We keep losing robot mower sales because nobody wants to bury a boundary wire. I want a robotic lawn mower that finds its way with a 3D lidar, plus the charging dock it lives in, for family gardens up to 2,000 m². It should cut the whole lawn twice a week on its own, with an hour of mowing per charge. It has to climb 40% slopes and cut at least 200 mm wide, at any height from 35 to 65 mm. It must pass through a 500 mm gap and under a bench with 300 mm clear, and one person has to carry it, so 14 kg at most. Parked in its dock it gets a patch of 1 m by 0.6 m.

It lives outdoors and people will hose it down, so IPX6. It has to pass IEC 60335-2-107, with the blades at 3,000 rpm at most. Reckon with 60 N from a palm on the stop control, 60 N against the nose and 50 N from a foot at the side. Owners must be able to run it without a phone, change blades without tools, and never have to wipe the lidar.

Three things are fixed. The lidar is 65 x 65 x 60 mm, 265 g, with four M3 holes on 48 x 36. The battery is our 18 V 5 Ah pack, 42 x 110 x 68 mm. The mains supply gives 24 V at 3 A through a two-pin M12 locking plug. We'll build 60,000 a year. It should sell for about 1,000 euros, which leaves roughly 400 to make mower and dock. We have our own moulding and assembly halls, and regular suppliers for forgings, sheet metal, extrusions, castings, machined and powder-metal parts, rubber, wire goods and loaded boards.

---

**What the lawn and the slope ask**

At 0.6 m/s and a 220 mm cut, an hour covers 0.6 x 0.22 x 3,600 = 475 m², or about 380 m² with a fifth lost to overlap. Refilling 5 Ah at 2.7 A takes about two hours. So 2,000 m² needs five or six rounds of three hours, some 16 hours, which fits twice into a week of daylight.

The slope sizes the drive. At the 14 kg limit, a 40% slope pulls back with 51 N. Rolling in grass adds about 15 N, taking 0.12 of the wheel load. On wheels of 104 mm radius that is 66 x 0.104 / 2 = 3.4 N m each.

**Two driven wheels and two casters**

Four driven wheels would grip better. But two more drives, at 0.9 kg a motor plus wheel and carrier, take an estimated 12 kg to nearly 15, and two more gear motors would eat into the price aim. I drive two rear wheels and let two casters trail in front. The main board sits over the axle and the battery just behind it, so that about two thirds of the weight lies on the driven wheels.

Each wheel has a bought 42 mm brushless motor with a 68:1 planetary gearbox: 5.4 N m rated, 10 N m peak, 57 rpm. That gives 0.62 m/s and half as much torque again as the slope needs. The motors lie end to end on the axle line. Each is bolted to a die-cast carrier with two sealed 6001 bearings on a 12 mm stainless axle. The tread's middle overhangs the outer bearing by 17 mm, so a 46 N wheel load puts 46 x 42 / 25 = 77 N on that bearing, small against its static rating of about 2,400 N. A sintered stainless hub takes the torque off the axle's flats and spreads it into the glass-filled rim moulded round it. TPE lugs 16 mm high are moulded over the rim.

**One disc with loose blades**

Two discs side by side would mow faster. With 58 mm of guard outside each cut they need 2 x 220 + 2 x 58 = 556 mm, and the gap is 500. So there is one disc, in the middle.

A steel bar 220 x 40 x 2 mm would hold about 28 J at 3,000 rpm. A hinged 2.5 g blade carries about 1 J and swings back when it hits something, so I hang three on the disc. A 57 mm motor of 0.15 N m drives it directly, without belt or gearbox. Each blade pulls at its pin with about 23 N. A sheet retainer catches in grooves of the three pins. Pushing a button in by 4.8 mm frees the retainer to turn 20 degrees, and the blades lift off. The button moves along the axis, so spinning does not open it.

**Raising the cutter, not the mower**

Raising the body on its wheels would mean lifting 12 kg and moving the charging contacts with it. Only the cutter moves here, about 1.1 kg. A worm gear motor turns an 8 x 2 screw, which lifts the motor cup on two 8 mm rods at 3 mm/s. The screw locks itself as long as friction stays above 2 / (7π) = 0.09, so the model has no brake. That has to be tested with a greased nut and the disc running; if the cutter creeps down, a brake must be added. The left rod guides. The right one floats 0.8 mm across in its seats, because two tight rods 140 mm apart in moulded parts would bind.

**Keeping the hose out**

A cast aluminium tub would carry heat away well, but the price aim rules out a casting of that size. The tub is PP-GF30 with a PC-ABS cover. A silicone ring 3 mm high is squeezed into a 2.4 mm groove by 14 screws. The mapping module's 4 W leave through one small die-cast heat sink in the tub's floor. An EPDM bellows closes the gap round the moving cup, and lip seals close the axles and the blade shaft. The battery bay is walled off from the electronics and has its own gasketed hatch.

**Nose, stop bar and side guards**

The bumper floats on two springs that hold it forward with 15 N and reach 35 N after 8 mm. Vees turn a sideways push into the same stroke. Above 35 N the frame lands on moulded bosses.

The stop is a red bar across the top, hinged well ahead of itself. It starts to move at about 8 N and is down at 15 N. The rest of a 60 N blow goes into the hinge pins and two pads on the deck. Its magnets work two sensors through the closed deck. The bar also latches the lid over the display, four keys and a dial.

A foot pushes a side guard 73 mm below its seat. The guard's heel reaches 28 mm inboard of its screws, so 50 N becomes 50 x 73 / 28 = 130 N over three screws.

**The lidar's place and the dock**

On the crown, 255 mm above ground, the 60 mm lidar would reach 315 mm, over the bench limit. It sits in the nose, where it sees the lawn ahead. The dock's hood carries a soft brush that wipes the dome at each visit, and the holder pulls off by hand.

A wedge on the dock plate steers the casters to within 3 mm of the middle. Two sprung bronze contacts then press on the mower's nose with about 5 N each. The charger gives 2.7 A at up to 20.8 V: 56 W plus its losses, out of the supply's 72.

**How the pieces are made**

At 60,000 a year the large and hollow pieces are injection moulded: ASA for most of the outer skin, PP for shield and dock plate, PA6-GF30 for cup, drum, disc and forks. Draft and ribs follow from that. Carriers, lidar mount and heat sink are die-cast. Flat metal is stamped, pins are headed, and the disc hub and axles are turned. Motors, bearings, lip seals, lidar, pack and display are bought.

**Leads, assembly and service**

The blade motor's lead has a free loop for the lift. Leads to the cover have slack, so that it can be lifted to unplug them, and those that go on into the open pass through slit grommets.

The tub is filled from above: rods, cutter, drum. The wheel drives go in from the sides, then the boards, then the cover with panel and lidar. Battery, bumper, casters, tail, stop bar, lid, wheels and shell follow, and guards, shield and disc come last from below. A battery change takes six hatch screws and leaves the electronics sealed.

**Check against the brief**

- 2,000 m² twice a week: time met by calculation, about 16 hours a pass.
- The whole lawn: missed, a strip along walls stays uncut (see below).
- One hour per charge: 90 Wh / 70 W = 1.3 h. The 70 W is an estimate, to be tested.
- 40% slope: torque met, 5.4 against 3.4 N m. Grip needs a friction of about 0.65 at the rear wheels, to be tested on wet grass.
- Cut: met, 220 mm wide, 30 to 70 mm high.
- Gap and bench: met, 426 mm wide and 272 mm high.
- Mass: 12 kg by estimate, to be weighed.
- Dock patch: met, 826 x 528 mm with the mower in.
- IPX6 and IEC 60335-2-107: to be tested.
- 3,000 rpm: to be held by the controller, as the motor itself is rated at 3,500; not shown yet, to be tested on a full pack and when the load drops off.
- 60 N on stop and nose, 50 N at the side: load paths as above, strength to be tested.
- Use without a phone and blade change without tools: met.
- Clean lidar: to be tested over a season.
- Lidar and supply: met.
- Pack: its size fits the bay, but the bay's rib and three-pin socket need a groove and a matching plug in the pack. The brief names neither, so the buyer must confirm them, or rib and socket have to change.
- Price: not costed; pieces, bought units and assembly have to be added up against the 400 euros before release. Two drives instead of four, a direct-driven disc, a lift without a brake and the moulded tub serve it.

Looking back, the lidar sees only above some 7 degrees, over the lid, so a child lying behind the mower can go unseen when it backs out of the dock. So the controller brings the disc to rest before every move backward, and backs at 0.2 m/s at most and for no more than 0.7 m, which just clears the dock. That costs a little mowing time; no release before this works and is tested.

The disc leaves about 100 mm uncut along a wall, and the brief asks for the whole lawn, so that need is missed. Even a disc set to one side would leave the 58 mm of its guard, so I need the buyer's answer before release: may the owner trim that strip by hand? If not, a second, guarded cutter that reaches the wall has to be worked out; the model has none.

A weak spot that stays open: the blade motor sits in a closed cup, so in thick grass it may run hot. The controller reads the thermistor in its winding and then slows or rests it, which costs mowing time. How much must be worked out from the motor's losses and measured before release. If two cuts a week no longer fit, the cup needs a metal floor that leads the heat out.

design.py (build123d, millimetres) builds the pieces and their assembly, and ends with product, the parts list, where each made piece names the folder of its shop programs. Its other words: bodies: what moves as one, the first standing still; joins: how the copies of a body hold; joints: a tree, each at 0 in the pose drawn; stops: copies that meet at the end of a range; couples: gears, screws, belts and cables; springs: their two ends; cables: drawn only; order: each copy with the way it comes from, and how far; show: about six seconds of the product at work; bends: pressed aside as the other moves; yearly: how many are made in a year; spec: the ratings, loads, sizes and flows of such a product; drives: what moves each axis; tools: tool points with their payload. Part 1 of 4:

FILE: design.py
"""Robotic lawn mower with a 3D lidar, parked in its charging dock. The origin lies on the floor under the rear axle; the nose points to -x."""
import math
from functools import cache

from build123d import *


def tan(degrees):
    return math.tan(math.radians(degrees))


def polar(r, degrees, about=(0, 0)):
    return about[0] + r * math.cos(math.radians(degrees)), about[1] + r * math.sin(math.radians(degrees))


def both(points):
    """Each place and its mirror image across the middle plane."""
    return [(p[0], s * p[1], *p[2:]) for p in points for s in (SIDES if p[1] else (1,))]


def whole(half):
    """A symmetric outline from the corners of its +y half."""
    return [*half, *((p[0], -p[1], *p[2:]) for p in reversed(half) if p[1])]


def oblong(x0, x1, y0, y1, r=0):
    return [(x0, y0, r), (x1, y0, r), (x1, y1, r), (x0, y1, r)]


# ---- General
SIDES = (-1, 1)
WALL, TRIM_WALL = 3, 2.5
GROUND = 8  # top of the dock plate, on which the mower stands
WHEEL_R = 104
AXLE_Z = GROUND + WHEEL_R
# Thread-forming screws of 4.2 and 2.9: pilot hole, its depth, boss and clearance hole
PILOT, PILOT_DEPTH, BOSS, CLEAR = 3.4, 12.5, 8.4, 4.6
SMALL_PILOT, SMALL_DEPTH, SMALL_BOSS, SMALL_CLEAR = 2.3, 9.5, 6, 3.3
MAGNET_D, MAGNET_H = 6, 3

# ---- Shell: lines of the skin from the skirt up to the crown, nose to tail, on the +y side
SHELL_LINES = [
    [(-497, 0, 60), (-494, 0, 120), (-493, 0, 168), (-493, 0, 180), (-476, 0, 189), (-428, 0, 209), (-366, 0, 232), (-260, 0, 256), (-130, 0, 262)],
    [(-494, 69, 60), (-491, 67, 120), (-490, 67, 168), (-490, 67, 180), (-473, 64, 189), (-425, 55, 208), (-363, 46, 231), (-257, 27, 256), (-128, 8, 262)],
    [(-477, 129, 60), (-475, 126, 120), (-474, 125, 168), (-474, 125, 180), (-458, 116, 188), (-413, 98, 207), (-352, 82, 229), (-249, 47, 255), (-124, 15, 262)],
    [(-430, 163, 60), (-429, 160, 120), (-428, 159, 168), (-428, 159, 180), (-416, 149, 190), (-377, 124, 214), (-328, 103, 231), (-233, 59, 255), (-119, 20, 262)],
    [(-362, 194, 60), (-361, 190, 120), (-361, 189, 167), (-360, 188, 179), (-354, 178, 196), (-324, 143, 223), (-287, 116, 237), (-209, 67, 256), (-113, 23, 262)],
    [(-262, 213, 60), (-262, 211, 120), (-262, 210, 165), (-262, 209, 177), (-258, 195, 205), (-241, 152, 235), (-219, 123, 245), (-170, 70, 258), (-106, 25, 262)],
    [(-150, 213, 60), (-150, 210, 120), (-150, 209, 165), (-150, 208, 177), (-150, 197, 215), (-146, 155, 244), (-140, 125, 254), (-121, 70, 260), (-99, 25, 262)],
    [(-50, 213, 60), (-50, 210, 120), (-50, 209, 167), (-50, 208, 179), (-51, 199, 222), (-54, 157, 249), (-58, 125, 258), (-72, 70, 262), (-92, 24, 262)],
    [(46, 213, 60), (45, 211, 120), (45, 210, 167), (45, 209, 179), (40, 197, 226), (32, 156, 249), (24, 127, 260), (-22, 68, 263), (-85, 21, 262)],
    [(112, 179, 60), (110, 176, 120), (109, 175, 167), (108, 174, 179), (96, 164, 232), (87, 142, 257), (75, 126, 262), (10, 58, 263), (-79, 16, 262)],
    [(112, 91, 60), (110, 89, 120), (109, 89, 167), (108, 89, 179), (92, 80, 234), (85, 72, 260), (75, 66, 263), (16, 32, 263), (-75, 9, 262)],
    [(113, 0, 60), (111, 0, 120), (110, 0, 167), (109, 0, 179), (93, 0, 234), (86, 0, 260), (77, 0, 263), (19, 0, 263), (-73, 0, 262)]]
SHELL_FRONT_EDGE = [(-560, 171), (-254, 171, 25), (-148, 65, 30)]
SHELL_WING_TIP = [(-2, 65, 20), (-66, 174, 80), (-83, 216, 14)]
SHELL_REAR_EDGE = [(-38, 230, 150), (50, 246, 200), (84, 250), (160, 250)]
OPENING = whole([(-321, 34, 42), (-262, 82, 110), (-150, 96, 500), (-50, 95.5, 30), (8, 78.5, 14)])
DISH, DISH_Z = whole([(-30, 99), (36, 78, 18)]), 261.3  # round the back of the stop bar
SHELL_POSTS = both([(-330, 141, 196), (-130, 141, 222)])  # x, y and the height of the seat
SHELL_WALL, DECK_Z = 3.4, 234
LIDAR_X, LIDAR_SIZE = -406, 65

# ---- Bumper, ribbed band and the frame that carries them
BUMPER = whole([(-504, 66, 300), (-492, 142, 62), (-412, 196, 165), (-140, 201)])
BUMPER_LOW, BUMPER_TOP, BUMPER_LEAN = 73, 112, 5
BUMPER_SIDE = [(-560, BUMPER_LOW), (-210, BUMPER_LOW, 4), (-176, 89), (-240, 154, 3), (-320, BUMPER_TOP, 70), (-560, BUMPER_TOP)]
FLANK_RIBS, FLANK_PITCH, FLANK_SLOPE = 14, 5.2, 29
FLANK_FIELD = [(-376, BUMPER_LOW + 2), (-209, BUMPER_LOW + 2), (-186, 87), (-246, 147)]
BAND_TOP = whole([(-481, 56, 280), (-464, 118, 62), (-398, 154, 165), (-140, 212)])
BAND_HIGH, BAND_RIM, BAND_END = 151, 169, -246
BAND_EDGE = [(-338, BUMPER_TOP + 0.3), (-318, BUMPER_TOP + 3.5), (BAND_END, BAND_HIGH + 0.4)]
BAND_FIELD = [(-520, BUMPER_TOP + 5), (-326, BUMPER_TOP + 5), (-262, BAND_HIGH - 3), (-520, BAND_HIGH - 3)]
BAND_RIBS, BAND_PITCH, BAND_SLOPE = 23, 3.9, 14
BAND_SCREWS = both([(-485, 45), (-444, 146), (-362, 178)])
FRAME_LOW, SHELF_Z = 60, 108.5
FRAME_END = [(-214, FRAME_LOW), (-176, 82)]
FRAME_WINDOW = whole([(-355, 14, 6), (-405, 42, 6), (-405, 126, 10), (-326, 126, 8), (-326, 88, 8), (-290, 88, 8), (-290, 178, 10), (-100, 178)])
BUMPER_TRAVEL, BUMPER_FLOAT, BUMPER_CAM = 8, 5, 50  # back, to each side, and the flank of the vees that centre it
BUMPER_MOUNTS = both([(-420, 62), (-302, 106)])
BUMPER_SPRING_Y, BUMPER_SPRING_Z, BUMPER_SPRING_X = 24, 104.6, (-438, -410)
SPRING_POST = whole([(0, 3.7), (-4, 3.7), (-4, 5.2), (3.5, 5.2)])  # its cheeks hold the spring's end
CONTACT_Y, CONTACT_X, CONTACT_Z, CONTACT_NOTCH = 88, -460, 157, 15

# ---- Rear covers: sections (x, z) at each width, from the lower edge over the top
REAR_SECTIONS = {
    0: [(112, 45), (131, 72), (147, 112), (152, 148), (144, 191), (122, 213), (90, 243), (72, 248), (20, 247), (-60, 240)],
    60: [(111, 45), (130, 72), (146, 112), (151, 148), (143, 191), (121, 213), (89, 243), (71, 248), (20, 247), (-60, 240)],
    104: [(108, 45), (127, 72), (143, 112), (148, 148), (140, 191), (119, 212), (87, 242), (67, 245), (20, 244), (-60, 236)],
    126: [(106, 45), (124, 72), (138, 112), (141, 146), (132, 188), (106, 210), (76, 234), (53, 241), (14, 241), (-60, 231)],
    148: [(103, 48), (121, 74), (133, 112), (132, 144), (115, 184), (90, 204), (64, 224), (40, 234), (5, 236), (-60, 222)],
    169: [(99, 51), (118, 77), (126, 112), (123, 143), (104, 181), (82, 202), (57, 220), (32, 230), (0, 232), (-60, 218)],
    182: [(96, 53), (116, 79), (123, 112), (120, 142), (101, 179), (80, 199), (55, 217), (30, 227), (-1, 229), (-60, 216)],
    189: [(92, 55), (112, 80), (118, 112), (114, 140), (97, 176), (77, 195), (53, 212), (29, 222), (-1, 225), (-60, 213)]}
REAR_HALF, REAR_LOW = 187, 72
SEAM = [(60, 192.5), (160, 191)]
RISER = whole([(-5, 171), (84.5, 140, 50)])  # the upright band under the shell's tail
UPPER_FINS, UPPER_GRILLE = 20, whole([(88, 104, 4), (140, 101)]) + [(91, 0, 500)]
LOWER_FINS, LOWER_GRILLE = 19, [(-120, 50), (120, 50), (114, 117, 14), (-114, 117, 14)]
GRILLE_STEP = (3.5, 0.8)  # width and depth of the sunk frame round the lower grille
UPPER_GRILLE_FLOOR = [(70, 229.5), (150, 196)]  # the upper grille is blind, and its floor sheds the rain to the tail, clear of the light board
LOWER_GRILLE_BACK = [(109, 60), (134, 125)]
TAIL_LENS = whole([(181.5, 143, 8), (196, 153)])  # z, y
REAR_WELLS = both([(52, 75), (52, 0)])
REAR_TABS, REAR_FEET, FOOT_Z = both([(102, 137)]), both([(101, 87)]), REAR_LOW + WALL
LIGHT_BOARD_X, LIGHT_SCREWS, LENS_SCREWS = 124, both([(172, 70)]), both([(186.3, 45)])  # z, y

# ---- Lid and stop bar
LID_SECTIONS = {0: [(-330, 236), (-295, 252), (-240, 269), (-160, 275), (-80, 274), (-30, 274)],
                55: [(-330, 231), (-295, 246), (-240, 264), (-160, 271), (-80, 271), (-30, 271)],
                110: [(-330, 213), (-295, 228), (-240, 243), (-160, 250), (-80, 254), (-30, 254)]}
LID = whole([(-305, 28, 34), (-254, 73, 100), (-150, 87, 490), (-63, 88, 3)])
LID_PIVOT, LID_EAR_Y, LID_OPEN = (-291, 240), 14, 75
LID_GUSSET = 30  # braces each of the deck's lugs when the open lid is pushed against its stop
LATCH_TIP, LATCH_SLOPE, LATCH_Z, LATCH_HALF = (-56.8, 270.2), 54, (269, 272.8), 9  # the lid's tongue
LID_STOP_X, LID_STOP_HALF = -296.8, 9  # the open lid's nose dips through the deck and lands here
LID_SLOT = whole([(-306, 26), (-300, 37), (-294.5, 37), (-294.5, LID_STOP_HALF), (LID_STOP_X, LID_STOP_HALF)])
STOP = whole([(-61, 94, 9), (4, 75, 13)])
STOP_LOW, STOP_TOP, STOP_CROWN = 246, 280, 400
STOP_PIVOT, STOP_EAR_Y, STOP_PRESS = (-100, 241), 66, 4.5  # the hinge lies well ahead of the bar, under the lid
STOP_SPRINGS, STOP_MAGNETS, STOP_MAGNET_D, STOP_MAGNET_Z = both([(-18, 34)]), both([(-11, 14)]), 10, 243
STOP_RIB_X, STOP_RIB_T, STOP_RIB_LOW = -51, 1.8, 258
STOP_TOE, STOP_REST_Z, STOP_PAD_Y = (-132, -126), 235.5, 45
STOP_PAD_Z = STOP_PIVOT[1] + (STOP_LOW - STOP_PIVOT[1]) * math.cos(math.radians(STOP_PRESS)) - (STOP[1][0] - STOP_PIVOT[0]) * math.sin(math.radians(STOP_PRESS))
HINGE_PIN, HINGE_HEAD, EAR, EAR_PLAY, LID_PIN_L, STOP_PIN_L = 3, (4.2, 1), 3, 0.4, 38, 11
LID_WIRE, LID_COIL_R, LID_COILS, LID_PITCH, LID_LEGS = 1.3, 2.6, 14, 1.4, ((-16.5, 10.1), (30.7, 20))  # legs: degrees and length
LID_WRAP = 360 * LID_COILS + 180 + LID_LEGS[0][0] - LID_LEGS[1][0]

# ---- Drive wheels, drawn along z from the inner face
WHEEL_Y, WHEEL_W, WHEEL_TURNED = 151, 48, 3
TREAD_R, RIM_R, CAP_R = 87.5, 80.4, 76.6
LUGS, LUG_ROOT, LUG_TIP = 12, 10, 6
LUG_ROWS = [(48, 37, 0), (42, 30, 15), (26, 15, 7.5), (12, 0, 22.5)]  # from z, to z, degrees
RIM_WEB, CATCH_Z, CATCHES = 29.5, 39.4, 6
AXLE_D, AXLE_FLATS, AXLE_NOSE, NOSE_FLATS = 12, 10, 11, 9
HUB_Z, HUB_PROUD, HUB_FLATS, HUB_COLLAR_D, HUB_COLLAR_Z = (22, 37.8), 0.5, 19, 25, (RIM_WEB - 1, RIM_WEB + 1)
SPOKES = 6
CAP_POCKET = [polar(15, 100), polar(52, 86), polar(69, 64), polar(69, 35), polar(42, 43), polar(39, 39)]
CAP_FACET = [polar(25, 60), polar(36, 82), polar(49, 81), polar(65, 41), polar(40, 47)]
CAP_NOTCH_R, CAP_NOTCH = 66, (242, 310)  # a sunk band at the cap's edge, from and to in degrees
CAP_HATCH, HATCH_RIBS = (62.5, 284), 6  # a patch of fine ribs in the pocket beside it: radius and degrees

# ---- Dock plate
PLATE = whole([(-676, 110, 200), (-628, 206, 60), (-500, 264, 70), (50, 264, 200), (146, 232, 26)])
PLATE_TOP = [(-700, 14), (-540, 14, 200), (-455, GROUND, 200), (-130, GROUND, 200), (-75, GROUND - 2, 200), (100, GROUND - 2, 200), (160, 4)]
PLATE_BEVEL_Y = 232
GROUND_SCREWS = both([(-555, 222, 14), (-250, 192, GROUND), (90, 192, GROUND - 2), (-105, 70, GROUND - 1)])
RAIL = [(-449, 166), (-246, 164, 20), (-202, 211), (-188, 201), (-238, 146, 34), (-449, 148)]
RAIL_TOP = 27
CHOCK_TOP, WEDGE_HALF = 22, 79
CHOCK = whole([(-456, 102, 8), (-368.5, 102, 8), (-368.5, WEDGE_HALF, 2), (-320, WEDGE_HALF, 60), (-170, 25, 20)])  # its wedge steers the casters to within 3 of the middle
GRIP_ROWS, GRIPS, GRIP_PITCH, GRIP_LAST = ((132, 168), (178, 214)), 10, 21, 132
COVE_R = 7  # the plate sweeps up to the tower
TOWER_FEET = both([(-622, 140), (-572, 60)])

# ---- Dock tower: its side profile, and its sides, which close in toward the mower
TOWER_Z = 14
TOWER_SEAM = [(-641, TOWER_Z), (-578, 247, 40), (-352, 303)]
TOWER_THROAT = [(-358, 279), (-528, 219, 32), (-547, TOWER_Z)]
HOOD_SLOPE = math.degrees(math.atan2(TOWER_THROAT[0][1] - TOWER_THROAT[1][1], TOWER_THROAT[0][0] - TOWER_THROAT[1][0]))
HOOD_X, HOOD_HALF, TOWER_TAPER, TOWER_LEAN = -357, 72, 0.29, 0.02
TOWER_CROWN = [(256, 0), (203, 9), (165, 3), (90, 7), (38, 8), (0, 8), (-38, 10), (-80, 12), (-170, 14), (-265, 16)]  # run along the seam from its knee, and the cover's rise
COVER_WALL, COVER_EDGE = 3.5, 3.1
VENTS, VENT_PITCH, VENT_W, VENT_STEP, VENT_FOOT, VENT_RISE = 3, 8, 2.6, 0.3, (-632, 32), (90, 114)
GUSSET = [(-532, 188), (-504, 228), (-532, 222)]  # in the throat, over each contact
HOLDER_FACE, HOLDER_TRAVEL, HOLDER_PRESSED, SOCKET_X = -508, 5, 2, (-548, -526)
HOLDER_SCREW_Z, HOLDER_LEAD, TONGUE_W, TONGUE_TOP, TONGUE_Z, TONGUE_TIP = 19, (8.5, -8.5), 12, 26, -2, 8
TONGUE_PLATE = [(9, TONGUE_TOP), (9, 14), (13.5, 14), (13.5, -13), (7.5, -13), (7.5, 3), (TONGUE_W / 2, 3)]  # y, z
HOLDER_HEAD = [(-15, -14.8, 3), (15, -14.8, 3), (13, 28, 3), (-13, 28, 3)]
HOLDER_BACK, HOLDER_TAIL = SOCKET_X[1] + HOLDER_TRAVEL - HOLDER_FACE, SOCKET_X[0] - WALL - HOLDER_PRESSED - HOLDER_FACE
DOCK_BOARD_X, DOCK_BOARD_Z, DOCK_BOARD_SCREWS = -560, 110, both([(110, 34)])  # z, y
TOWER_SCREWS = both([(-600, 133.5, 160), (-587, 129, 208)])
INLET_Z, INLET_X = 50, -640
BRUSH_TAB, BRUSH_TAB_TOP, BRUSH_HALF, BRUSH_ENDS, BRISTLE = 39, 295, 46, (-72, -15), 33
BRUSH_ROWS, BRUSH_PITCH = 3, 10  # cross rows; each hangs lower on the lidar's dome than the one before
BRUSH_ARM_X, BRUSH_ARM_Y, BRUSH_ARM_T, BRUSH_ARM_H, BRUSH_ARM_ROOT = (-34, -16), BRUSH_TAB - 0.2, 2, 7, 6  # tip and root, outer face, section, length on the plate
BRUSH_BARB, BRUSH_BARB_L, BRUSH_BARB_Z, BRUSH_ARM_ROOM = 0.95, 5, WALL + 0.8, 1.5
BRUSH_RIB_X, BRUSH_RIB_Y, BRUSH_RIB_T, BRUSH_RIB_TOP = (-34.7, 5.5), 20, 1.8, 18

# ---- Sealed body: tub and inner cover
TUB = whole([(-452, 122, 50), (112, 122, 20)])
WELL_X, WELL_Z, FLOOR_Z, RIM_Z = -62, 54, 109, 158
FLOOR_TOP = FLOOR_Z + WALL
FLANGE, GROOVE, GROOVE_DEPTH, SEAL_H = 7, (0.2, 3.8), 2.4, 3
COVER_SCREWS = both([(-461.5, 40), (-395, 133), (-280, 133), (-160, 133), (-52, 133), (52, 133), (123, 60)])
COVER_PINS, COVER_PIN, COVER_SLOT = both([(-220, 133)]), 5, (6.6, 5.2)  # two pins place the cover; its screws pass slots that take up shrinkage and heat
COVER_NOSE, COVER_TOP = 178, 222
COVER_SIDE = [(-470, COVER_NOSE), (-368, COVER_NOSE, 15), (-306, COVER_TOP, 30), (72, COVER_TOP, 25), (125, 178)]
COVER_GATE = (-228, 22)  # the stub of the sprue
WALL_RIBS = (-322, -270, -215, -165, -110, -74)
PANEL_HOLE, PANEL_SEAL, UPSTAND, PANEL_SQUEEZED = oblong(-200, -4, -44, 44, 4), oblong(-204, 0, -56, 56, 8), (2, 4), 1.3  # the upstand's width and height
GROMMETS = [(LIDAR_X - 18, 0, COVER_NOSE), *both([(-408, 70, COVER_NOSE)]), (30, 40, COVER_TOP), (-284, -40, COVER_TOP)]  # lidar, contacts, tail light, rain
GROMMET_HOLE, LIDAR_GROMMET_HOLE, BREATHER = 10, 16, (30, -40, COVER_TOP)  # each hole passes the plug or terminal of its lead
PAD_Y, PAD_BORE, CARRIER_SCREWS = 132, 62, [polar(41, 45 + 90 * k) for k in range(4)]
BAY, BAY_TOP, BATTERY_SOCKET = oblong(39.5, 86.5, -58, 58, 4), 126, (75, 0)
BATTERY, BATTERY_X, BATTERY_Z = (42, 110, 68), 63, 55
GASKET_T, HATCH_GASKET_W, PANEL_GASKET_W, PAD_T, BATTERY_PAD = 2, 5, 8, 4, oblong(-10, 10, -50, 50, 4)
HATCH_SCREWS, HATCH_Z = both([(BATTERY_X + s * 34, y) for s in SIDES for y in (0, 48)]), 52.6
SOCKET_D, SOCKET_TAIL, SOCKET_FLATS, SOCKET_NOSE = 12, 14, (11, 13), 14  # the pack's and the dock's socket: a flat clocks its barrel, and one its nose
BAY_KEY = oblong(38, 45, 28.5, 31.5)  # a rib that lets the pack in one way round only
MAIN_BOARD, MAIN_BOARD_Z = oblong(-92, 68, -105, 105, 3), 140
MAIN_POSTS = both([(-84, 82, FLOOR_TOP), (60, 45, BAY_TOP + WALL)])
BOARD_RIBS = [oblong(-37.7, -36.3, 86, 120), oblong(-91, -80, 15.2, 16.8), oblong(64.3, 65.7, 95, 120)]  # behind the plugs of the motors and the contacts
SENSOR_BOARD_Z, SENSOR_POST_Y, SENSE_Z = 155, 55, 150
BOARD = 1.6
LIDAR_Z, LIDAR_HOLES, MOUNT_SCREWS = 193, (48, 36), both([(LIDAR_X - 13, 44), (LIDAR_X + 13, 44)])
CONTACT_SCREW_X, CONTACT_TAIL, CONTACT_LOW, CONTACT_W, CONTACT_T, TONGUE_T = -432, 7, CONTACT_Z - 4, 16, 1, 0.8

# ---- Control panel under the lid
DISPLAY_X, DISPLAY, DISPLAY_BODY = -170, (57, 83), (50, 69.2)
KEYPAD_X, KEYPAD, KEY_SPACING, KEY = -104, (57, 83), (29, 53), 11
KEY_WELL, DIAL_COLLAR, DIAL_GLAND, DIAL_GLAND_Z = 19, 12, 8.4, 234.8  # the gland takes an O-ring 6 x 1.5
DIAL_D, DIAL_Z, DIAL_H, DIAL_FLUTES = 32, 237, 11, 48
DIAL_NOSE, DIAL_SHOULDER = DIAL_GLAND - 1, 1.6  # pressed, the hub's nose dips into the gland, and the encoder's switch closes
DECK_RIB_PITCH, DECK_RIBS = 3.4, 44
DECK_SCREWS, PANEL_SCREWS, PANEL_BOARD_Z = both([(-222, 64), (-28, 73)]), both([(-138, 36), (-68, 36)]), 220.4
ROOF_SCREWS = both([(x, 49.5) for x in (-165, -90, -16)])  # draw the deck down on its gasket from inside
RAIN_PINS = both([(-312, 8)])

# ---- Wheel drive, drawn along z outward from the tub's pad
BEARING_D, BEARING_W, BEARING_Z = 28, 8, (-2.8, 22)
SEAL_D, SEAL_Z, CARRIER_NOSE, MOTOR_FACE = 22, (30, 37), 39, -7
BEARING_SEAT = BEARING_D + 0.02  # the outer rings of the 6001 bearings stand still under their load, and slide in by hand
CARRIER_BORE = [(BEARING_SEAT / 2 + 0.5, MOTOR_FACE), (BEARING_SEAT / 2, MOTOR_FACE + 0.5), (BEARING_SEAT / 2, SEAL_Z[0]), (SEAL_D / 2 + 0.5, SEAL_Z[0]), (SEAL_D / 2, SEAL_Z[0] + 0.5),
                (SEAL_D / 2, SEAL_Z[1]), (8, SEAL_Z[1]), (8, CARRIER_NOSE)]
MOTOR_BOLTS = [polar(25.5, 90 * k) for k in range(4)]
AXLE_ENDS, AXLE_FLAT_Z, COLLAR_D = (-17, WHEEL_Y + HUB_Z[1] - HUB_PROUD - PAD_Y), (-4, WHEEL_Y + HUB_Z[0] - PAD_Y), 16
CARRIER_R, AXLE_THREAD, AXLE_DRILLED, MOTOR_THREAD, MOTOR_DRILLED = 37.6, 13, 17, 8, 10.5

CASTER_X, CASTER_Y, CASTER_TRAIL, CASTER_DROP = -365, 97, 30, 8
CASTER_R, CASTER_W, CASTER_PIN, CASTER_BEARING = 42, 30, 5.9, (6, 19, 6)  # two sealed 626 bearings: bore, outside, width
FORK_TOP, FORK_HALF, STEM_D, STEM_SEAT, STEM_Z = 99, 20.2, 8, 7.95, (90, 147)
HOUSING_Z, HOUSING_SCREWS = (105, 135), both([(-21, 12)])
HOUSING_FLANGE = whole([(-28, 20, 7), (18, 13, 11)])
STEM_GROOVE, PIN_GROOVE = HOUSING_Z[1] + 1 + CASTER_DROP, 2 * FORK_HALF + 0.4
STEM_HEAD, STEM_CLIP, PIN_HEAD, PIN_CLIP, PIN_L = (11.5, 2), 7, (9.5, 1.8), 5, PIN_GROOVE + 2.6
BUSH_D, BUSH_L = 10, 4
CLIPS = {5: (11, 0.7), 7: (14, 0.9)}  # DIN 6799: outside and thickness for each groove

DISC_X, CUT_D, CUT_HEIGHTS, OVERRUN = -190, 220, (30, 70), 1.5
BLADE_Z, BLADE, BLADE_HOLE, BLADE_R, BLADE_PIN = GROUND + CUT_HEIGHTS[1], (35, 18, 0.6), 10, 84.6, 6
DISC_R, DISC_TOP, HUB_R, HUB_BOLTS, BUTTON_R = 95, 91, 20, [polar(15.5, 120 * k) for k in range(3)], 36
RETAINER_Z, RETAINER_PLAY, RETAINER_TURN, BUTTON_TRAVEL, BUTTON_SEAT, BUTTON_HOLE = (76.3, 77.8), 0.1, -20, 4.8, 79.2, 9.4
BLADE_EYE, BLADE_BEVEL, BLADE_PIN_TOP, BLADE_PIN_HEAD = BLADE_PIN + 0.3, 20, BLADE_Z + 8.5, (9, 1.5)
BLADE_PIN_GROOVE = (4, BLADE_PIN_TOP - RETAINER_Z[1] - RETAINER_PLAY, BLADE_PIN_TOP - RETAINER_Z[0] + 1.5 * RETAINER_PLAY)
BLADE_PIN_L = BLADE_PIN_GROOVE[2] + 1.5
CUP_R, CUP_FLANGE, GUIDE_R, SLEEVE_Z, GUIDE_D = 41.5, (178, 181), 70, (161, 203), 8
GUIDE_FLOATS = (0, 0.8)  # the left rod guides; the right one floats across in its seats, and only keeps the cup from turning
GUIDE_L, GUIDE_WING, CUP_RIBS = 100, whole([(GUIDE_R + 11, 7, 8), (33, 30), (46, 0)]), 6
SPINDLE_BOLTS, SHIELD_SCREWS, SHIELD_TOP = [polar(19, 90 * k) for k in range(4)], both([polar(34.5, 50), polar(34.5, 140)]), 106.5
SHIELD_MOUTH = [(-130, 90), (-40, 90, 10), (-10, BLADE_Z - 6)]  # the skirt stands above the blades where the grass comes in
COLLAR_R, COLLAR_TOP, BELLOWS_WALL, BELLOWS_R, BELLOWS_FLANKS, CLAMP_W = 47.5, 118, 1, (45, 57.5), 6, 5
DRUM_R, DRUM_Z, DRUM_TURN, DRUM_VENTS = 91, (124, 190.5), 30, both([(-18, 42), (18, 42)])
DRUM_SCREWS = [polar(DRUM_R + 7, DRUM_TURN + 90 * k) for k in range(4)]
LEAD, LEAD_D, LEAD_TOP, NUT_D, NUT_LUG, NUT_SCREWS = 2, 8, 203, 16, 12, both([(-GUIDE_R, 12)])
LIFT_BOLTS, HOME_X = [(-GUIDE_R + x, y) for x in (-9, 9) for y in (-9, 24)], 58
HOME_SCREW, DRUM_TOP = (HOME_X, 16), DRUM_Z[1] + TRIM_WALL
LEAD_THREAD, LEAD_JOURNAL, LEAD_FLAT, LEAD_FLAT_X, NUT_L = (FLOOR_TOP + 11, DRUM_Z[1] - 3), 5, DRUM_TOP + 2, 1.5, 12
LOWEST = CUT_HEIGHTS[0] - CUT_HEIGHTS[1]
HUB_FLANGE, HUB_NECK, HUB_TOP, HUB_RECESS, SET_SCREW_Z = DISC_TOP + 6, 12.5, 107.5, (10.9, 103.2), 100
HUB_PROFILE = [(HUB_R - 0.5, DISC_TOP), (HUB_R, DISC_TOP + 0.5), (HUB_R, HUB_FLANGE), (HUB_NECK, HUB_FLANGE), (HUB_NECK, HUB_TOP)]
RETAINER_ARM, RETAINER_LOBE = [(42, 15, 2), (BLADE_R + 8, 8, 3)], (58, 40)  # the lobes between the arms: reach and radius
SHAFT_THREAD, BALANCE_RIB = 9, oblong(67, 69, -21, 21)
GUARD_R, GUARD_LOW, GUARD_HALF, GUARD_HEEL, GUARD_RIBS = 168, 31, 86, 84, (10, 46, 72)
GUARD_SCREWS = [(-58, 112), (0, 112), (58, 112)]

# ---- Circuit boards and the places of their plugs
SENSOR_BOARD, SENSOR_HOLES, SENSOR_PLUG = oblong(-14, 14, -106, 106, 3), both([(0, SENSOR_POST_Y)]), (6, 34)
PANEL_BOARD, PANEL_PLUG, DISPLAY_PLUG = oblong(-152, -6, -42, 42, 3), (-50, 22), (-146, 0)
LIGHT_BOARD, LIGHT_HOLES, LIGHT_PLUG = oblong(-191, -166, -80, 80, 2), [(-z, y) for z, y in LIGHT_SCREWS + LENS_SCREWS], (-180, 24)  # the socket's mouth looks down
DOCK_BOARD, DOCK_HOLES, DOCK_PLUGS = oblong(-20, 20, -42, 42, 2), [(0, y) for _, y in DOCK_BOARD_SCREWS], {"supply": (-13, 0), "contacts": (13, 0)}
MAIN_PLUGS = {"battery": (50, 18), "left wheel": (-30, -78), "right wheel": (-30, 78), "blade": (-82, 0), "lift": (-84, 34), "home": (-84, -32), "rain": (-84, -52), "sensors": (-84, 58),
              "lidar": (6, -88), "contacts": (52, 96), "panel": (8, 64), "light": (26, 41)}
PLUG_H, POWER_PLUG_H, POWER_PLUGS = 6, 11, ("battery", "left wheel", "right wheel", "blade", "contacts")
MODULE_AT, MODULE, THERMAL_PAD = (40, -85), (44, 30, 4), (28, 20, 2)  # the module hangs under the main board

SINK, SINK_LOW, SINK_FINS = oblong(-30, 78, -120, -68, 12), 41, (-84, -92, -106, -112)
SINK_AT, SINK_TOP = (MODULE_AT[0], -88), MAIN_BOARD_Z - MODULE[2] - 0.75 * THERMAL_PAD[2]
SINK_WINDOW = oblong(SINK_AT[0] - 18, SINK_AT[0] + 18, SINK_AT[1] - 14, SINK_AT[1] + 14, 6)
SINK_SCREWS = [(SINK_AT[0] + s * 28.5, SINK_AT[1] + t * 11) for s in SIDES for t in SIDES]

# ---- Bought units and springs
WASHER, FENDER_WASHER, CASTER_SPACER = (4.5, 15, 1.2), (4.3, 25, 1.2), (6.1, 10, 1.6)  # bore, outside, thickness
GEAR_MOTOR_D, GEAR_MOTOR_END, GEAR_MOTOR_FLANGE = 42, -127, 4
SPINDLE_D, SPINDLE_TOP, SPINDLE_SHAFT, SPINDLE_FLAT = 57, 174, 8, 3.5
LIDAR_BASE, LIDAR_H = 39.5, 60
ANTENNA_X, TWIN, SEALING_WASHER, BREATHER_GROOVE = 34, 1, (4.1, 7.2, 1), 1.15
SPRINGS = {  # wire, outside, active coils, free length, fitted length
    "bumper": (0.8, 7, 12, 34, BUMPER_SPRING_X[1] - BUMPER_SPRING_X[0]), "stop": (0.6, 7, 9, 29, 22),
    "button": (0.6, 8.4, 3, 13.5, DISC_TOP - WALL - BUTTON_SEAT), "contact": (0.9, 12, 9, 48, HOLDER_FACE - TRIM_WALL - SOCKET_X[0])}


# ================================================================ shapes that the pieces are built from
def outline_edges(corners, inset=0, z=0):
    """Lines and arcs round corners (x, y) or (x, y, radius), moved inward by inset."""
    points = [Vector(c[0], c[1], z) for c in corners]
    hand = math.copysign(1, sum(a.X * b.Y - a.Y * b.X for a, b in zip(points, points[1:] + points[:1])))
    runs = []
    for k, p in enumerate(points):
        u, v = (p - points[k - 1]).normalized(), (points[(k + 1) % len(points)] - p).normalized()
        turn = math.atan2(u.cross(v).Z, u.dot(v))
        p = p + Vector(-u.Y - v.Y, u.X + v.X) * (hand * inset / (1 + u.dot(v)))
        if len(corners[k]) > 2 and corners[k][2]:
            r = max(corners[k][2] - inset * hand * math.copysign(1, turn), 0.3)
            reach = r * math.tan(abs(turn) / 2)
            runs.append([p - u * reach, p + (v - u).normalized() * (r / math.cos(turn / 2) - r), p + v * reach])
        else:
            runs.append([p])
    edges = []
    for run, following in zip(runs, runs[1:] + runs[:1]):
        edges += [Edge.make_three_point_arc(*run)] if len(run) > 1 else []
        edges += [Edge.make_line(run[-1], following[0])] if (run[-1] - following[0]).length > 1e-6 else []
    return edges


def outline(corners, inset=0, z=0):
    return Wire(outline_edges(corners, inset, z))


def polygon(points):
    return [Edge.make_line(a, b) for a, b in zip(points, points[1:] + points[:1])]


def between(rings):
    """A solid with straight walls from ring to ring; the rings are lists of edges that match one by one."""
    faces = [Face(Wire(rings[0])), Face(Wire(rings[-1]))]
    for lower, upper in zip(rings, rings[1:]):
        for a, b in zip(lower, upper):
            flat = a.geom_type == GeomType.LINE and abs((a @ 1 - a @ 0).cross(b @ 0 - a @ 0).normalized().dot(b @ 1 - a @ 0)) < 1e-7
            faces.append(Face(Wire.make_polygon([a @ 0, a @ 1, b @ 1, b @ 0])) if flat else Shell.make_loft([Wire([a]), Wire([b])], ruled=True).face())
    return Solid(Shell(faces))


def stack(corners, levels):
    """A solid on one outline, through levels (z, inset)."""
    return between([outline_edges(corners, inset, z) for z, inset in levels])


def slab(corners, z0, z1, draft=0, inset=0):
    """An outline raised from z0 to z1; it narrows on the way by the draft."""
    if not draft:
        return Solid.extrude(Face(outline(corners, inset, z0)), (0, 0, z1 - z0))
    return stack(corners, [(z0, inset), (z1, inset + abs(z1 - z0) * tan(draft))])


def across(corners, y0, y1, draft=0, inset=0):
    """A side profile (x, z) run from y0 to y1."""
    return slab(corners, -y0, -y1, draft, inset).transformed(rotate=(90, 0, 0))


def along(corners, x0, x1, draft=0, inset=0):
    """An end profile (y, z) run from x0 to x1."""
    return slab(corners, x0, x1, draft, inset).transformed(rotate=(90, 90, 0))


def turned(profile, degrees=360):
    """A profile (r, z) or (r, z, radius) revolved about z."""
    return Solid.revolve(Face(outline(profile)).transformed(rotate=(90, 0, 0)), degrees, Axis.Z)


def peg(d, z0, z1, draft=0.7):
    """A round boss or core pin, d across at z0, that narrows toward z1."""
    return turned([(0, z0), (d / 2, z0), (d / 2 - abs(z1 - z0) * tan(draft), z1), (0, z1)])


def rod(d, z0, z1):
    return peg(d, z0, z1, 0)


def d_rod(d, across_flat, z0, z1):
    """A rod with a flat on its +x side."""
    return rod(d, z0, z1) - slab(oblong(across_flat - d / 2, d, -d, d), z0, z1)


def waisted(d, z0, z1, waist):
    """A through hole, d across where the two core pins meet."""
    return turned([(0, z0), (d / 2 + (waist - z0) * tan(0.6), z0), (d / 2, waist), (d / 2 + (z1 - waist) * tan(0.6), z1), (0, z1)])


def pilot(mouth, way, small=False):
    """The cored hole for a thread-forming screw, running up (way 1) or down (-1) from its mouth."""
    return peg(SMALL_PILOT if small else PILOT, mouth, mouth + way * (SMALL_DEPTH if small else PILOT_DEPTH), 0.6)


def lying(solid, x=0, y=0, z=0, way="x"):
    """A solid drawn along z, laid along x or y at that place."""
    return Pos(x, y, z) * solid.transformed(rotate=(0, 90, 0) if way == "x" else (-90, 0, 0))


def pair(solid):
    return [solid, solid.mirror(Plane.XZ)]


def blend(points, steps=2, closed=False):
    """Points on the smooth curve (a cubic B-spline) that follows a polygon."""
    p = [points[-1], *points, *points[:2]] if closed else [points[0] * 2 - points[1], *points, points[-1] * 2 - points[-2]]
    curve = [(a * (1 - t) ** 3 + b * (3 * t ** 3 - 6 * t * t + 4) + c * (3 * t * (1 + t - t * t) + 1) + d * t ** 3) / 6
             for a, b, c, d in zip(p, p[1:], p[2:], p[3:]) for t in (k / steps for k in range(steps))]
    return curve if closed else [*curve, points[-1]]


def sculpt(net, depth=0, closing=None):
    """The solid under a smooth skin that follows a net of sections, or under that skin moved inward by depth.
    Sections are rings at heights z; with closing, they are open curves at widths y, shut through those (x, z)."""
    ring = closing is None
    grid = [blend([Vector(p) for p in row], closed=ring) for row in net]
    grid = list(zip(*(blend(list(column), 3) for column in zip(*grid))))
    rows, count, wires = len(grid), len(grid[0]), []
    for i, row in enumerate(grid):
        points = []
        for j, p in enumerate(row):
            ahead, behind = ((j + 1) % count, j - 1) if ring else (min(j + 1, count - 1), max(j - 1, 0))
            way = (row[ahead] - row[behind]).normalized() if not ring else ((row[ahead] - row[behind]) * 8 - row[(j + 2) % count] + row[j - 2]).normalized()
            inward = way.cross(grid[min(i + 1, rows - 1)][j] - grid[max(i - 1, 0)][j]).normalized()
            q = p + inward * depth
            if i in (0, rows - 1):
                q = Vector(q.X, q.Y, p.Z - depth) if ring else Vector(q.X, p.Y - math.copysign(depth, p.Y) / 2, q.Z)
            points.append(q)
        edges = [Edge.make_spline(points, periodic=ring, parameters=list(range(count + ring)))]
        if not ring:
            back = [points[-1], *(Vector(x, points[0].Y, z) for x, z in closing), points[0]]
            edges += [Edge.make_line(a, b) for a, b in zip(back, back[1:])]
        wires.append(Wire(edges))
    return Solid.make_loft(wires)


# ================================================================ the mower's skin
@cache
def shell_body(depth=0):
    return sculpt([whole(ring) for ring in zip(*SHELL_LINES)], depth)


def shell_flange(depth=0):
    """The bevel that runs down from the opening to the panel deck."""
    return stack(OPENING, [(DECK_Z + 0.3 + depth, 1.5 + depth - TRIM_WALL), (275, -2 + depth - TRIM_WALL)])


def shell_windows():
    half = LIDAR_SIZE / 2 + 2
    return [stack(OPENING, [(DECK_Z - 3, 1.8), (275, -2)]), slab(oblong(LIDAR_X - half, LIDAR_X + half, -half, half, 16), 180, 240, -1)]


def shell_reach():
    return across([*SHELL_FRONT_EDGE, *SHELL_WING_TIP, *SHELL_REAR_EDGE, (160, 300), (-560, 300)], -260, 260)


def make_shell():
    with BuildPart() as shell:
        add(shell_body())
        add(shell_reach(), mode=Mode.INTERSECT)
        bosses = [Pos(x, y) * (peg(BOSS + 0.4, z + 34, z, 0.6) - peg(PILOT, z, z + 34, 0.6)) for x, y, z in SHELL_POSTS]
        add([shell_body(SHELL_WALL).cut(shell_flange(), *bosses), *shell_windows()], mode=Mode.SUBTRACT)
        add(stack(DISH, [(DISH_Z, 5), (DISH_Z + 2, 0)]), mode=Mode.SUBTRACT)
    return shell.part


def grooves(field, count, pitch, slope, through, width, y0, y1):
    """Slanted grooves in the field on both flanks, from the one through (x, z) downward; each widens outward from y0(k) for its slide."""
    place = Pos(through[0], 0, through[1]) * Rot(0, -slope, 0)
    bars = [place * lying(slab(oblong(-260, 260, -width / 2, width / 2), y0(k), y1, -0.6), z=-k * pitch, way="y") for k in range(count)]
    return pair(Compound([groove for bar in bars for groove in (field & bar or Compound()).solids()]))


def bumper_body(depth=0, top=160):
    return slab(BUMPER, BUMPER_LOW - 20, top, BUMPER_LEAN, depth - 20 * tan(BUMPER_LEAN))


def make_bumper():
    front = across(oblong(-560, -345, 0, 200), -260, 260)
    with BuildPart() as bumper:
        add(bumper_body())
        add(across(BUMPER_SIDE, -260, 260), mode=Mode.INTERSECT)
        flange = slab(BUMPER, BUMPER_TOP - TRIM_WALL, BUMPER_TOP + 1) & front
        add(bumper_body(WALL, 170) - (flange - slab(BUMPER, 100, 120, inset=30)), mode=Mode.SUBTRACT)
        field = across(FLANK_FIELD, 170, 204) - bumper_body(1.1, 170)
        add(grooves(field, FLANK_RIBS, FLANK_PITCH, FLANK_SLOPE, (-252, 142), 2.6, lambda k: 180, 205), mode=Mode.SUBTRACT)
        with Locations(*BAND_SCREWS):
            add(rod(CLEAR, 105, 115), mode=Mode.SUBTRACT)
        add(slab(oblong(BUMPER[0][0] + 5.5, BUMPER[0][0] + 10, -7, 7, 1), BUMPER_TOP - 0.6, BUMPER_TOP), mode=Mode.SUBTRACT)  # room for the scar of the band's gate
    return bumper.part


def band_body(depth=0):
    past = 2 * bool(depth)
    levels = [(BUMPER, 6, BUMPER_TOP - past), (BUMPER, 6.2, BUMPER_TOP + 3 - depth / 3), (BAND_TOP, 0, BAND_HIGH - depth / 3), (BAND_TOP, 1, BAND_RIM + past)]
    return between([outline_edges(corners, inset + depth, z) for corners, inset, z in levels])


def make_band():
    with BuildPart() as band:
        add(band_body())
        add(across([(-560, 100), (BAND_EDGE[0][0], 100), *BAND_EDGE, (BAND_END - 16, BAND_RIM + 2), (-560, BAND_RIM + 2)], -260, 260), mode=Mode.INTERSECT)
        bosses = [Pos(x, y) * (peg(BOSS, BAND_HIGH, BUMPER_TOP, 0.6) - peg(PILOT, BUMPER_TOP, BAND_HIGH, 0.6)) for x, y in BAND_SCREWS]
        add(band_body(3.2).cut(*bosses), mode=Mode.SUBTRACT)
        field = across(BAND_FIELD, 80, 204) - band_body(1)
        add(grooves(field, BAND_RIBS, BAND_PITCH, BAND_SLOPE, (-460, 144), 0.9, lambda k: 88 + 3.5 * k, 205), mode=Mode.SUBTRACT)
        with Locations(*both([(0, CONTACT_Y)])):  # the dock's contacts reach in here
            add(slab(oblong(-490, -450, -CONTACT_NOTCH, CONTACT_NOTCH), BAND_HIGH + 1, BAND_RIM + 1, -3), mode=Mode.SUBTRACT)
    return band.part


def frame_body(depth=0):
    past = 2 * bool(depth)
    return stack(BUMPER, [(FRAME_LOW - past, 0.5 + depth), (BUMPER_LOW - 0.3 - depth, 1.5 + depth), (BUMPER_LOW - 0.3 - depth, 3.6 + depth), (SHELF_Z - depth, 6.8 + depth)])


def make_bumper_frame():
    under, (x0, x1) = SHELF_Z - TRIM_WALL, BUMPER_SPRING_X
    floor, wide = BUMPER_SPRING_Z - 3.7, SPRING_POST[2][1] + BUMPER_FLOAT + 0.4
    trough = whole([(x0, 4), (x0 + 5, 4), (x1 - BUMPER_TRAVEL - 5, wide), (x1 + 6, wide)])
    play = whole([(0, 0), (-BUMPER_FLOAT / tan(BUMPER_CAM), BUMPER_FLOAT), (-BUMPER_TRAVEL, BUMPER_FLOAT)])
    with BuildPart() as frame:
        add(frame_body())
        add(across([(-560, 50), (FRAME_END[0][0], 50), *FRAME_END, (-200, 120), (-560, 120)], -260, 260), mode=Mode.INTERSECT)
        add([frame_body(TRIM_WALL), slab(FRAME_WINDOW, 100, 120)], mode=Mode.SUBTRACT)
        with Locations(*both([(0, BUMPER_SPRING_Y)])):  # troughs for the springs
            add(slab(trough, under + 1, floor - TRIM_WALL, 1, -TRIM_WALL))
            add(slab(trough, floor, SHELF_Z, -0.6), mode=Mode.SUBTRACT)
        with Locations(*BAND_SCREWS):
            add(rod(11, under + 1, BUMPER_TOP - TRIM_WALL))
            add(waisted(CLEAR, 100, 115, under + 1), mode=Mode.SUBTRACT)
        with Locations((CASTER_X, 0)):  # a mast holds the magnet under the sensor board
            add(peg(11, under + 1, SENSE_Z, 0.7))
            add([peg(6.4, under, SENSE_Z - MAGNET_H - 2, 0.7), rod(MAGNET_D + 0.1, SENSE_Z - MAGNET_H, SENSE_Z)], mode=Mode.SUBTRACT)
        with BuildSketch(Plane.XY.offset(under)):
            with Locations(*BUMPER_MOUNTS):  # the tub's bosses rest in these vees, and a push from the side cams the bumper back
                add(Face(outline(play).offset_2d(BOSS / 2)))
            with Locations(*[p[:2] for p in SHELL_POSTS[:2]]):  # for the driver
                Circle(7)
        extrude(amount=TRIM_WALL, mode=Mode.SUBTRACT)
    return frame.part


def by_width(sections):
    return [[(x, y, z) for x, z in sections[abs(y)]] for y in sorted({s * y for y in sections for s in SIDES})]


@cache
def rear_body(depth=0):
    return sculpt(by_width(REAR_SECTIONS), depth, closing=[(-70 - depth, 30 - depth)])


def fin(y, root, tip, thick):
    """A grille bar at width y, from its root line to its tip line, each two (x, z)."""
    return between([polygon([(a[0], y - w, a[1]), (b[0], y - w, b[1]), (b[0], y + w, b[1]), (a[0], y + w, a[1])])
                    for (a, b), w in ((root, thick / 2), (tip, thick / 2 - 0.4))])


def upper_grille_pocket(grow=0):
    (x0, z0), (x1, z1) = UPPER_GRILLE_FLOOR
    return slab(UPPER_GRILLE, 255, 180, 1, -grow - 0.5) & across([(x0, z0), (x1, z1), (x1, 260), (x0, 260)], -120, 120, inset=-grow)


def rear_wells(depth=0):
    return [Pos(x, y) * peg(15.4 - 2 * depth, 255, COVER_TOP + depth, 1) for x, y in REAR_WELLS]


def above_seam():
    return across([(-60, SEAM[0][1] + 0.4), *((x, z + 0.4) for x, z in SEAM), (160, 270), (-60, 270)], -260, 260)


def make_rear_upper():
    (x0, z0), (x1, z1) = UPPER_GRILLE_FLOOR
    floor = lambda x: z0 + (z1 - z0) * (x - x0) / (x1 - x0)
    fins = []
    for k in range(UPPER_FINS):
        y = (k - (UPPER_FINS - 1) / 2) * 10
        bow = 4 * (y / 100) ** 2
        front = 89 - 0.027 * abs(y)
        fins.append(fin(y, [(front, floor(front) - 1), (129.5 - bow, 202.5)], [(front + 0.4, 243.5), (127.5 - bow, 208.5)], 4.2))
    reach = whole([(40, 130, 30), (0, 160, 60), (-38, 176), (-38, REAR_HALF), (170, REAR_HALF)])
    riser = (slab(RISER, 250, 215, -0.6) - slab(RISER, 250, 215, 0.6, 2)) & across([(4, 210), (160, 210), *SHELL_REAR_EDGE[:0:-1], (4, 237.6)], -200, 200, inset=0.4)
    with BuildPart() as cover:
        add(rear_body())
        add(slab(reach, 185, 260, 1) & above_seam(), mode=Mode.INTERSECT)
        add(upper_grille_pocket(), mode=Mode.SUBTRACT)
        add([*fins, riser])
        add(rear_body(TRIM_WALL).cut(upper_grille_pocket(TRIM_WALL), *rear_wells()), mode=Mode.SUBTRACT)
        with Locations(*REAR_WELLS):
            add([peg(10.4, 255, COVER_TOP + WALL, 1), rod(CLEAR, COVER_TOP - 1, COVER_TOP + WALL)], mode=Mode.SUBTRACT)
    return cover.part


def lower_grille_frame(depth=0):
    (x0, z0), (x1, z1) = LOWER_GRILLE_BACK
    return along(LOWER_GRILLE, 160, 100, 2, depth - TRIM_WALL - 0.5) & across([(x0 + depth, z0), (x1 + depth, z1), (165, z1), (165, z0)], -140, 140)


def lens_slot(inset=0):
    return along([(y, z, *r) for z, y, *r in TAIL_LENS], 150, 90, 1, inset - 0.3)


def rear_lower_reach():
    sill = whole([(REAR_LOW, 122, 60), (83, REAR_HALF), (220, REAR_HALF)])
    return along([(y, z, *r) for z, y, *r in sill], 80, 165, 1, -0.5) & across([(SEAM[0][0], 40), (SEAM[1][0], 40), *SEAM[::-1]], -260, 260)


def light_bosses(places):
    return [lying(peg(SMALL_BOSS + 0.4, 150, LIGHT_BOARD_X) - peg(SMALL_PILOT, LIGHT_BOARD_X, 150, 0.6), 0, y, z) for z, y in places]


def forked_tab(x, y, z, root):
    """A tab that runs forward from its root and slides in under the head of a screw."""
    tab = along(oblong(y - 7.5, y + 7.5, z, z + WALL), root, x - 7, 0.6, -(root - x - 5) * tan(0.6))
    return tab - slab([(x - 8, y - 2.6), (x + 2.4, y - 2.3, 2.2), (x + 2.4, y + 2.3, 2.2), (x - 8, y + 2.6)], z - 2, z + WALL + 2)

def make_rear_lower():
    (x0, z0), (x1, z1) = LOWER_GRILLE_BACK
    back = lambda z: x0 + (x1 - x0) * (z - z0) / (z1 - z0)
    fins = []
    for k in range(LOWER_FINS):
        y = (k - (LOWER_FINS - 1) / 2) * 11.6
        bow = 5 * (y / 116) ** 2
        fins.append(fin(y, [(back(REAR_LOW), REAR_LOW), (back(118.5), 118.5)], [(129.5 - bow, REAR_LOW + 1), (142.5 - bow, 118)], 4.4))
    inside = [*light_bosses(LIGHT_SCREWS), *(forked_tab(*p, RIM_Z, 150) for p in REAR_TABS)]
    tie = along(oblong(-119, 119, REAR_LOW - 0.5, FOOT_Z + 0.5), back(REAR_LOW) - 1, back(REAR_LOW) + 6, 1) & lower_grille_frame()
    relief = along(oblong(-6, 6, TAIL_LENS[0][0] - 0.8, TAIL_LENS[0][0] + 2), 150, 130, 1)  # room for the scar of the lens's gate
    with BuildPart() as cover:
        add(rear_body())
        add(rear_lower_reach(), mode=Mode.INTERSECT)
        add(along(LOWER_GRILLE, 160, 100, 2, -GRILLE_STEP[0] - 0.5) - rear_body(GRILLE_STEP[1]), mode=Mode.SUBTRACT)
        add([rear_body(TRIM_WALL).cut(lower_grille_frame(), *inside), along(LOWER_GRILLE, 160, 100, 2, -0.5), lens_slot(), relief], mode=Mode.SUBTRACT)
        add([*fins, tie, *(forked_tab(*p, REAR_LOW, back(FOOT_Z) + 1.5) for p in REAR_FEET)])
    return cover.part


def lens_reach():
    return lens_slot(0.25) & across([(SEAM[0][0], 40), (SEAM[1][0], 40), *SEAM[::-1]], -260, 260)


def make_tail_lens():
    bosses = light_bosses(LENS_SCREWS)
    with BuildPart() as lens:
        add(lens_reach())
        add(rear_body(), mode=Mode.INTERSECT)
        add(rear_body(TRIM_WALL).cut(*bosses), mode=Mode.SUBTRACT)
    return lens.part


@cache
def lid_body(depth=0):
    return sculpt([row[::-1] for row in by_width(LID_SECTIONS)], depth, closing=[(-335 - depth, 200 - depth), (-25 + depth, 200 - depth)])


def ear(pivot, y, z_root, z_tip, x0, x1):
    """An upright hinge leaf at width y that narrows from its root, with the bore for the pin left to the caller."""
    return slab(oblong(pivot[0] + x0, pivot[0] + x1, y - EAR / 2, y + EAR / 2), z_root, z_tip, 0.6, -abs(z_root - pivot[1]) * tan(0.6))


def latch_face(*heights):
    """Points of the slope on which the stop bar holds the lid's tongue; it follows the swing of the bar."""
    return [(LATCH_TIP[0] - (z - LATCH_TIP[1]) / tan(LATCH_SLOPE), z) for z in heights]


def make_lid():
    x, z = LID_PIVOT
    ears = [ear(LID_PIVOT, s * LID_EAR_Y, 262, z - 3.5, -3.5, 5) for s in SIDES]
    feet = [slab(oblong(-74, -68, s * 79 - 1.2, s * 79 + 1.2), 275, DECK_Z, 0.6) for s in SIDES]
    rear, (low, top) = LID[3][0], LATCH_Z
    tongue = across([(rear - 3, low + 2), (rear - 0.5, low), (LATCH_TIP[0], low), *latch_face(LATCH_TIP[1], top), (rear - 3, top)], -LATCH_HALF, LATCH_HALF)
    with BuildPart() as lid:
        add(slab(LID, 232, 280, 2, -0.8))
        add(lid_body(), mode=Mode.INTERSECT)
        add(lid_body(TRIM_WALL).cut(*ears, *feet), mode=Mode.SUBTRACT)
        add(tongue & slab(oblong(rear - 5, 0, -LATCH_HALF, LATCH_HALF), low, top, 1))
        add(lying(rod(HINGE_PIN + 0.25, -LID_EAR_Y - 3, LID_EAR_Y + 3), x, 0, z, "y"), mode=Mode.SUBTRACT)
    return lid.part


@cache
def stop_body(depth=0):
    with BuildPart() as body:
        add(slab(STOP, STOP_LOW - bool(depth), STOP_TOP + 2, 5, depth))
        add(lying(rod(2 * (STOP_CROWN - depth), -80, 20), 0, 0, STOP_TOP - STOP_CROWN), mode=Mode.INTERSECT)
        fillet(body.faces().sort_by(Axis.Z)[-1].edges(), 5.5 - depth)
    return body.part


def stop_arm():
    """Runs forward to the hinge and on to a toe, which stands on the deck while the springs hold the bar up"""
    (x, z), (toe, heel), root = STOP_PIVOT, STOP_TOE, STOP[0][0] + 2
    plan = oblong(toe, root, STOP_EAR_Y - EAR / 2, STOP_EAR_Y + EAR / 2)
    side = [(toe - 1, STOP_REST_Z), (heel, STOP_REST_Z), (heel + 6, z - 3.5), (x + 5, z - 3.5), (root + 1, z), (root + 1, STOP_LOW + 14), (toe - 1, STOP_LOW + 1)]
    return stack(plan, [(DECK_Z, 0.1), (STOP_LOW, -0.05), (STOP_LOW + 15, 0.2)]) & across(side, 0, 2 * STOP_EAR_Y)


def make_stop_bar():
    (x, z), front = STOP_PIVOT, STOP[0][0]
    inside = pair(slab(oblong(front + 1, front + 18, STOP_EAR_Y - 1.1, STOP_EAR_Y + 1.1), STOP_TOP, STOP_LOW, 0.6))  # ribs behind the arms
    inside += [slab(oblong(STOP_RIB_X - STOP_RIB_T / 2, STOP_RIB_X + STOP_RIB_T / 2, -STOP_EAR_Y, STOP_EAR_Y), STOP_TOP, STOP_RIB_LOW, 0.6)]  # bridges the notch from arm to arm
    post = peg(STOP_MAGNET_D + 4, STOP_TOP, STOP_MAGNET_Z) - rod(STOP_MAGNET_D + 0.1, STOP_MAGNET_Z, STOP_MAGNET_Z + MAGNET_H) - peg(STOP_MAGNET_D - 1, STOP_MAGNET_Z, STOP_TOP - 4, 0.6)
    inside += [Pos(*p) * post for p in STOP_MAGNETS]
    inside += [Pos(*p) * (peg(9, STOP_TOP, 256) + peg(5.2, 256, 251) - peg(2.6, 251, STOP_TOP - 6, 0.6)) for p in STOP_SPRINGS]
    low, high = latch_face(LATCH_Z[0] - 2, LATCH_Z[1] + 2)
    notch = across([(front - 5, DECK_Z), (low[0], DECK_Z), low, high, (front - 5, high[1])], -20, 20, inset=-0.25)
    with BuildPart() as bar:
        add(stop_body())
        add(stop_body(TRIM_WALL), mode=Mode.SUBTRACT)
        add([*(part & (stop_body(1) + slab(STOP, COVER_TOP, STOP_LOW)) for part in inside), *pair(stop_arm())])
        add(notch & slab(oblong(front - 5, front + 7, -LATCH_HALF - 3, LATCH_HALF + 3), STOP_TOP, STOP_LOW - 1, -1), mode=Mode.SUBTRACT)  # takes the lid's tongue
        add(pair(lying(rod(HINGE_PIN + 0.25, STOP_EAR_Y - 3, STOP_EAR_Y + 3), x, 0, z, "y")), mode=Mode.SUBTRACT)
    return bar.part


# ================================================================ drive wheel
def double_d(d, flats):
    with BuildSketch() as section:
        Circle(d / 2)
        Rectangle(flats, 2 * d, mode=Mode.INTERSECT)
    return section.sketch.face()


def rim_barrel(inner):
    crown = lambda z: RIM_R - abs(z - RIM_WEB) * tan(0.6)
    return [(inner(0), 0), (crown(0), 0), (RIM_R, RIM_WEB), (crown(45), 45), (inner(45), 45)]


def hub_hexagon(z0, z1):
    return slab([polar(HUB_FLATS / math.sqrt(3), 60 * k) for k in range(6)], z0, z1)


def hub_bore(z0, z1):
    return Solid.extrude(Pos(0, 0, z0) * double_d(AXLE_NOSE + 0.06, NOSE_FLATS + 0.06), (0, 0, z1 - z0))


def make_wheel_hub():
    """The wheel screw clamps it against the axle's shoulder. It takes the torque off the flats, and spreads it into the rim that is moulded round it."""
    with BuildPart() as hub:
        add([hub_hexagon(*HUB_Z), rod(HUB_COLLAR_D, *HUB_COLLAR_Z)])
        add(hub_bore(*HUB_Z), mode=Mode.SUBTRACT)
    return hub.part


def make_rim():
    (low, high), nave = HUB_Z, HUB_COLLAR_D / 2 + 1.7
    with BuildPart() as rim:
        add(turned([*rim_barrel(lambda z: CAP_R + 0.7 + abs(z - RIM_WEB) * tan(0.6)), (CAP_R + 0.7, RIM_WEB + 1.5), (nave, RIM_WEB + 1.5), (nave - 0.1, high), (0, high),
                    (0, low), (nave - 0.1, low), (nave, RIM_WEB - 1.5), (19.2, RIM_WEB - 1.5), (19.6, 12), (21.8, 12), (22.2, RIM_WEB - 1.5), (CAP_R + 0.7, RIM_WEB - 1.5)]))
        with PolarLocations(0, 2 * SPOKES, 15):
            add(slab(oblong(21, CAP_R + 2, -1.1, 1.1), RIM_WEB - 1, 14, 0.8))
            add(slab(oblong(nave - 1, CAP_R + 2, -1.1, 1.1), RIM_WEB + 1, 36, 0.8))
        with PolarLocations(0, CATCHES):  # catches for the cap, each over a window in the web
            add(slab(oblong(CAP_R - 3, CAP_R + 2, -8, 8), RIM_WEB - 2, RIM_WEB + 2) & rod(2 * CAP_R + 1.4, 0, 40), mode=Mode.SUBTRACT)
            add(turned([(CAP_R + 0.1, CATCH_Z), (CAP_R + 0.6, CATCH_Z), (CAP_R + 0.7, RIM_WEB + 1.5), (CAP_R + 2, RIM_WEB + 1.5), (CAP_R + 2, CATCH_Z + 3.5), (CAP_R + 1, CATCH_Z + 3.5), (CAP_R + 0.1, CATCH_Z + 0.8)])
                & slab(oblong(60, 90, -6.3, 6.3), RIM_WEB, 48, 2))
        add([hub_hexagon(low, high), rod(HUB_COLLAR_D, *HUB_COLLAR_Z)], mode=Mode.SUBTRACT)
    return rim.part


def make_tread():
    lug = [(TREAD_R - 1.5, -LUG_ROOT / 2), (WHEEL_R - 0.05, -LUG_TIP / 2), (WHEEL_R - 0.05, LUG_TIP / 2), (TREAD_R - 1.5, LUG_ROOT / 2)]
    with BuildPart() as tread:
        add(turned([*rim_barrel(lambda z: CAP_R + 1.4)[1:], (CAP_R + 1.5, WHEEL_W), (TREAD_R - 0.3, WHEEL_W), (TREAD_R, WHEEL_W / 2), (TREAD_R - 0.3, 0)]))
        for z0, z1, angle in LUG_ROWS:
            back, face = (z1, z0) if z1 > WHEEL_W / 2 else (z0, z1)
            with PolarLocations(0, LUGS, angle):
                add(slab(lug, back, face, 1))
    return tread.part
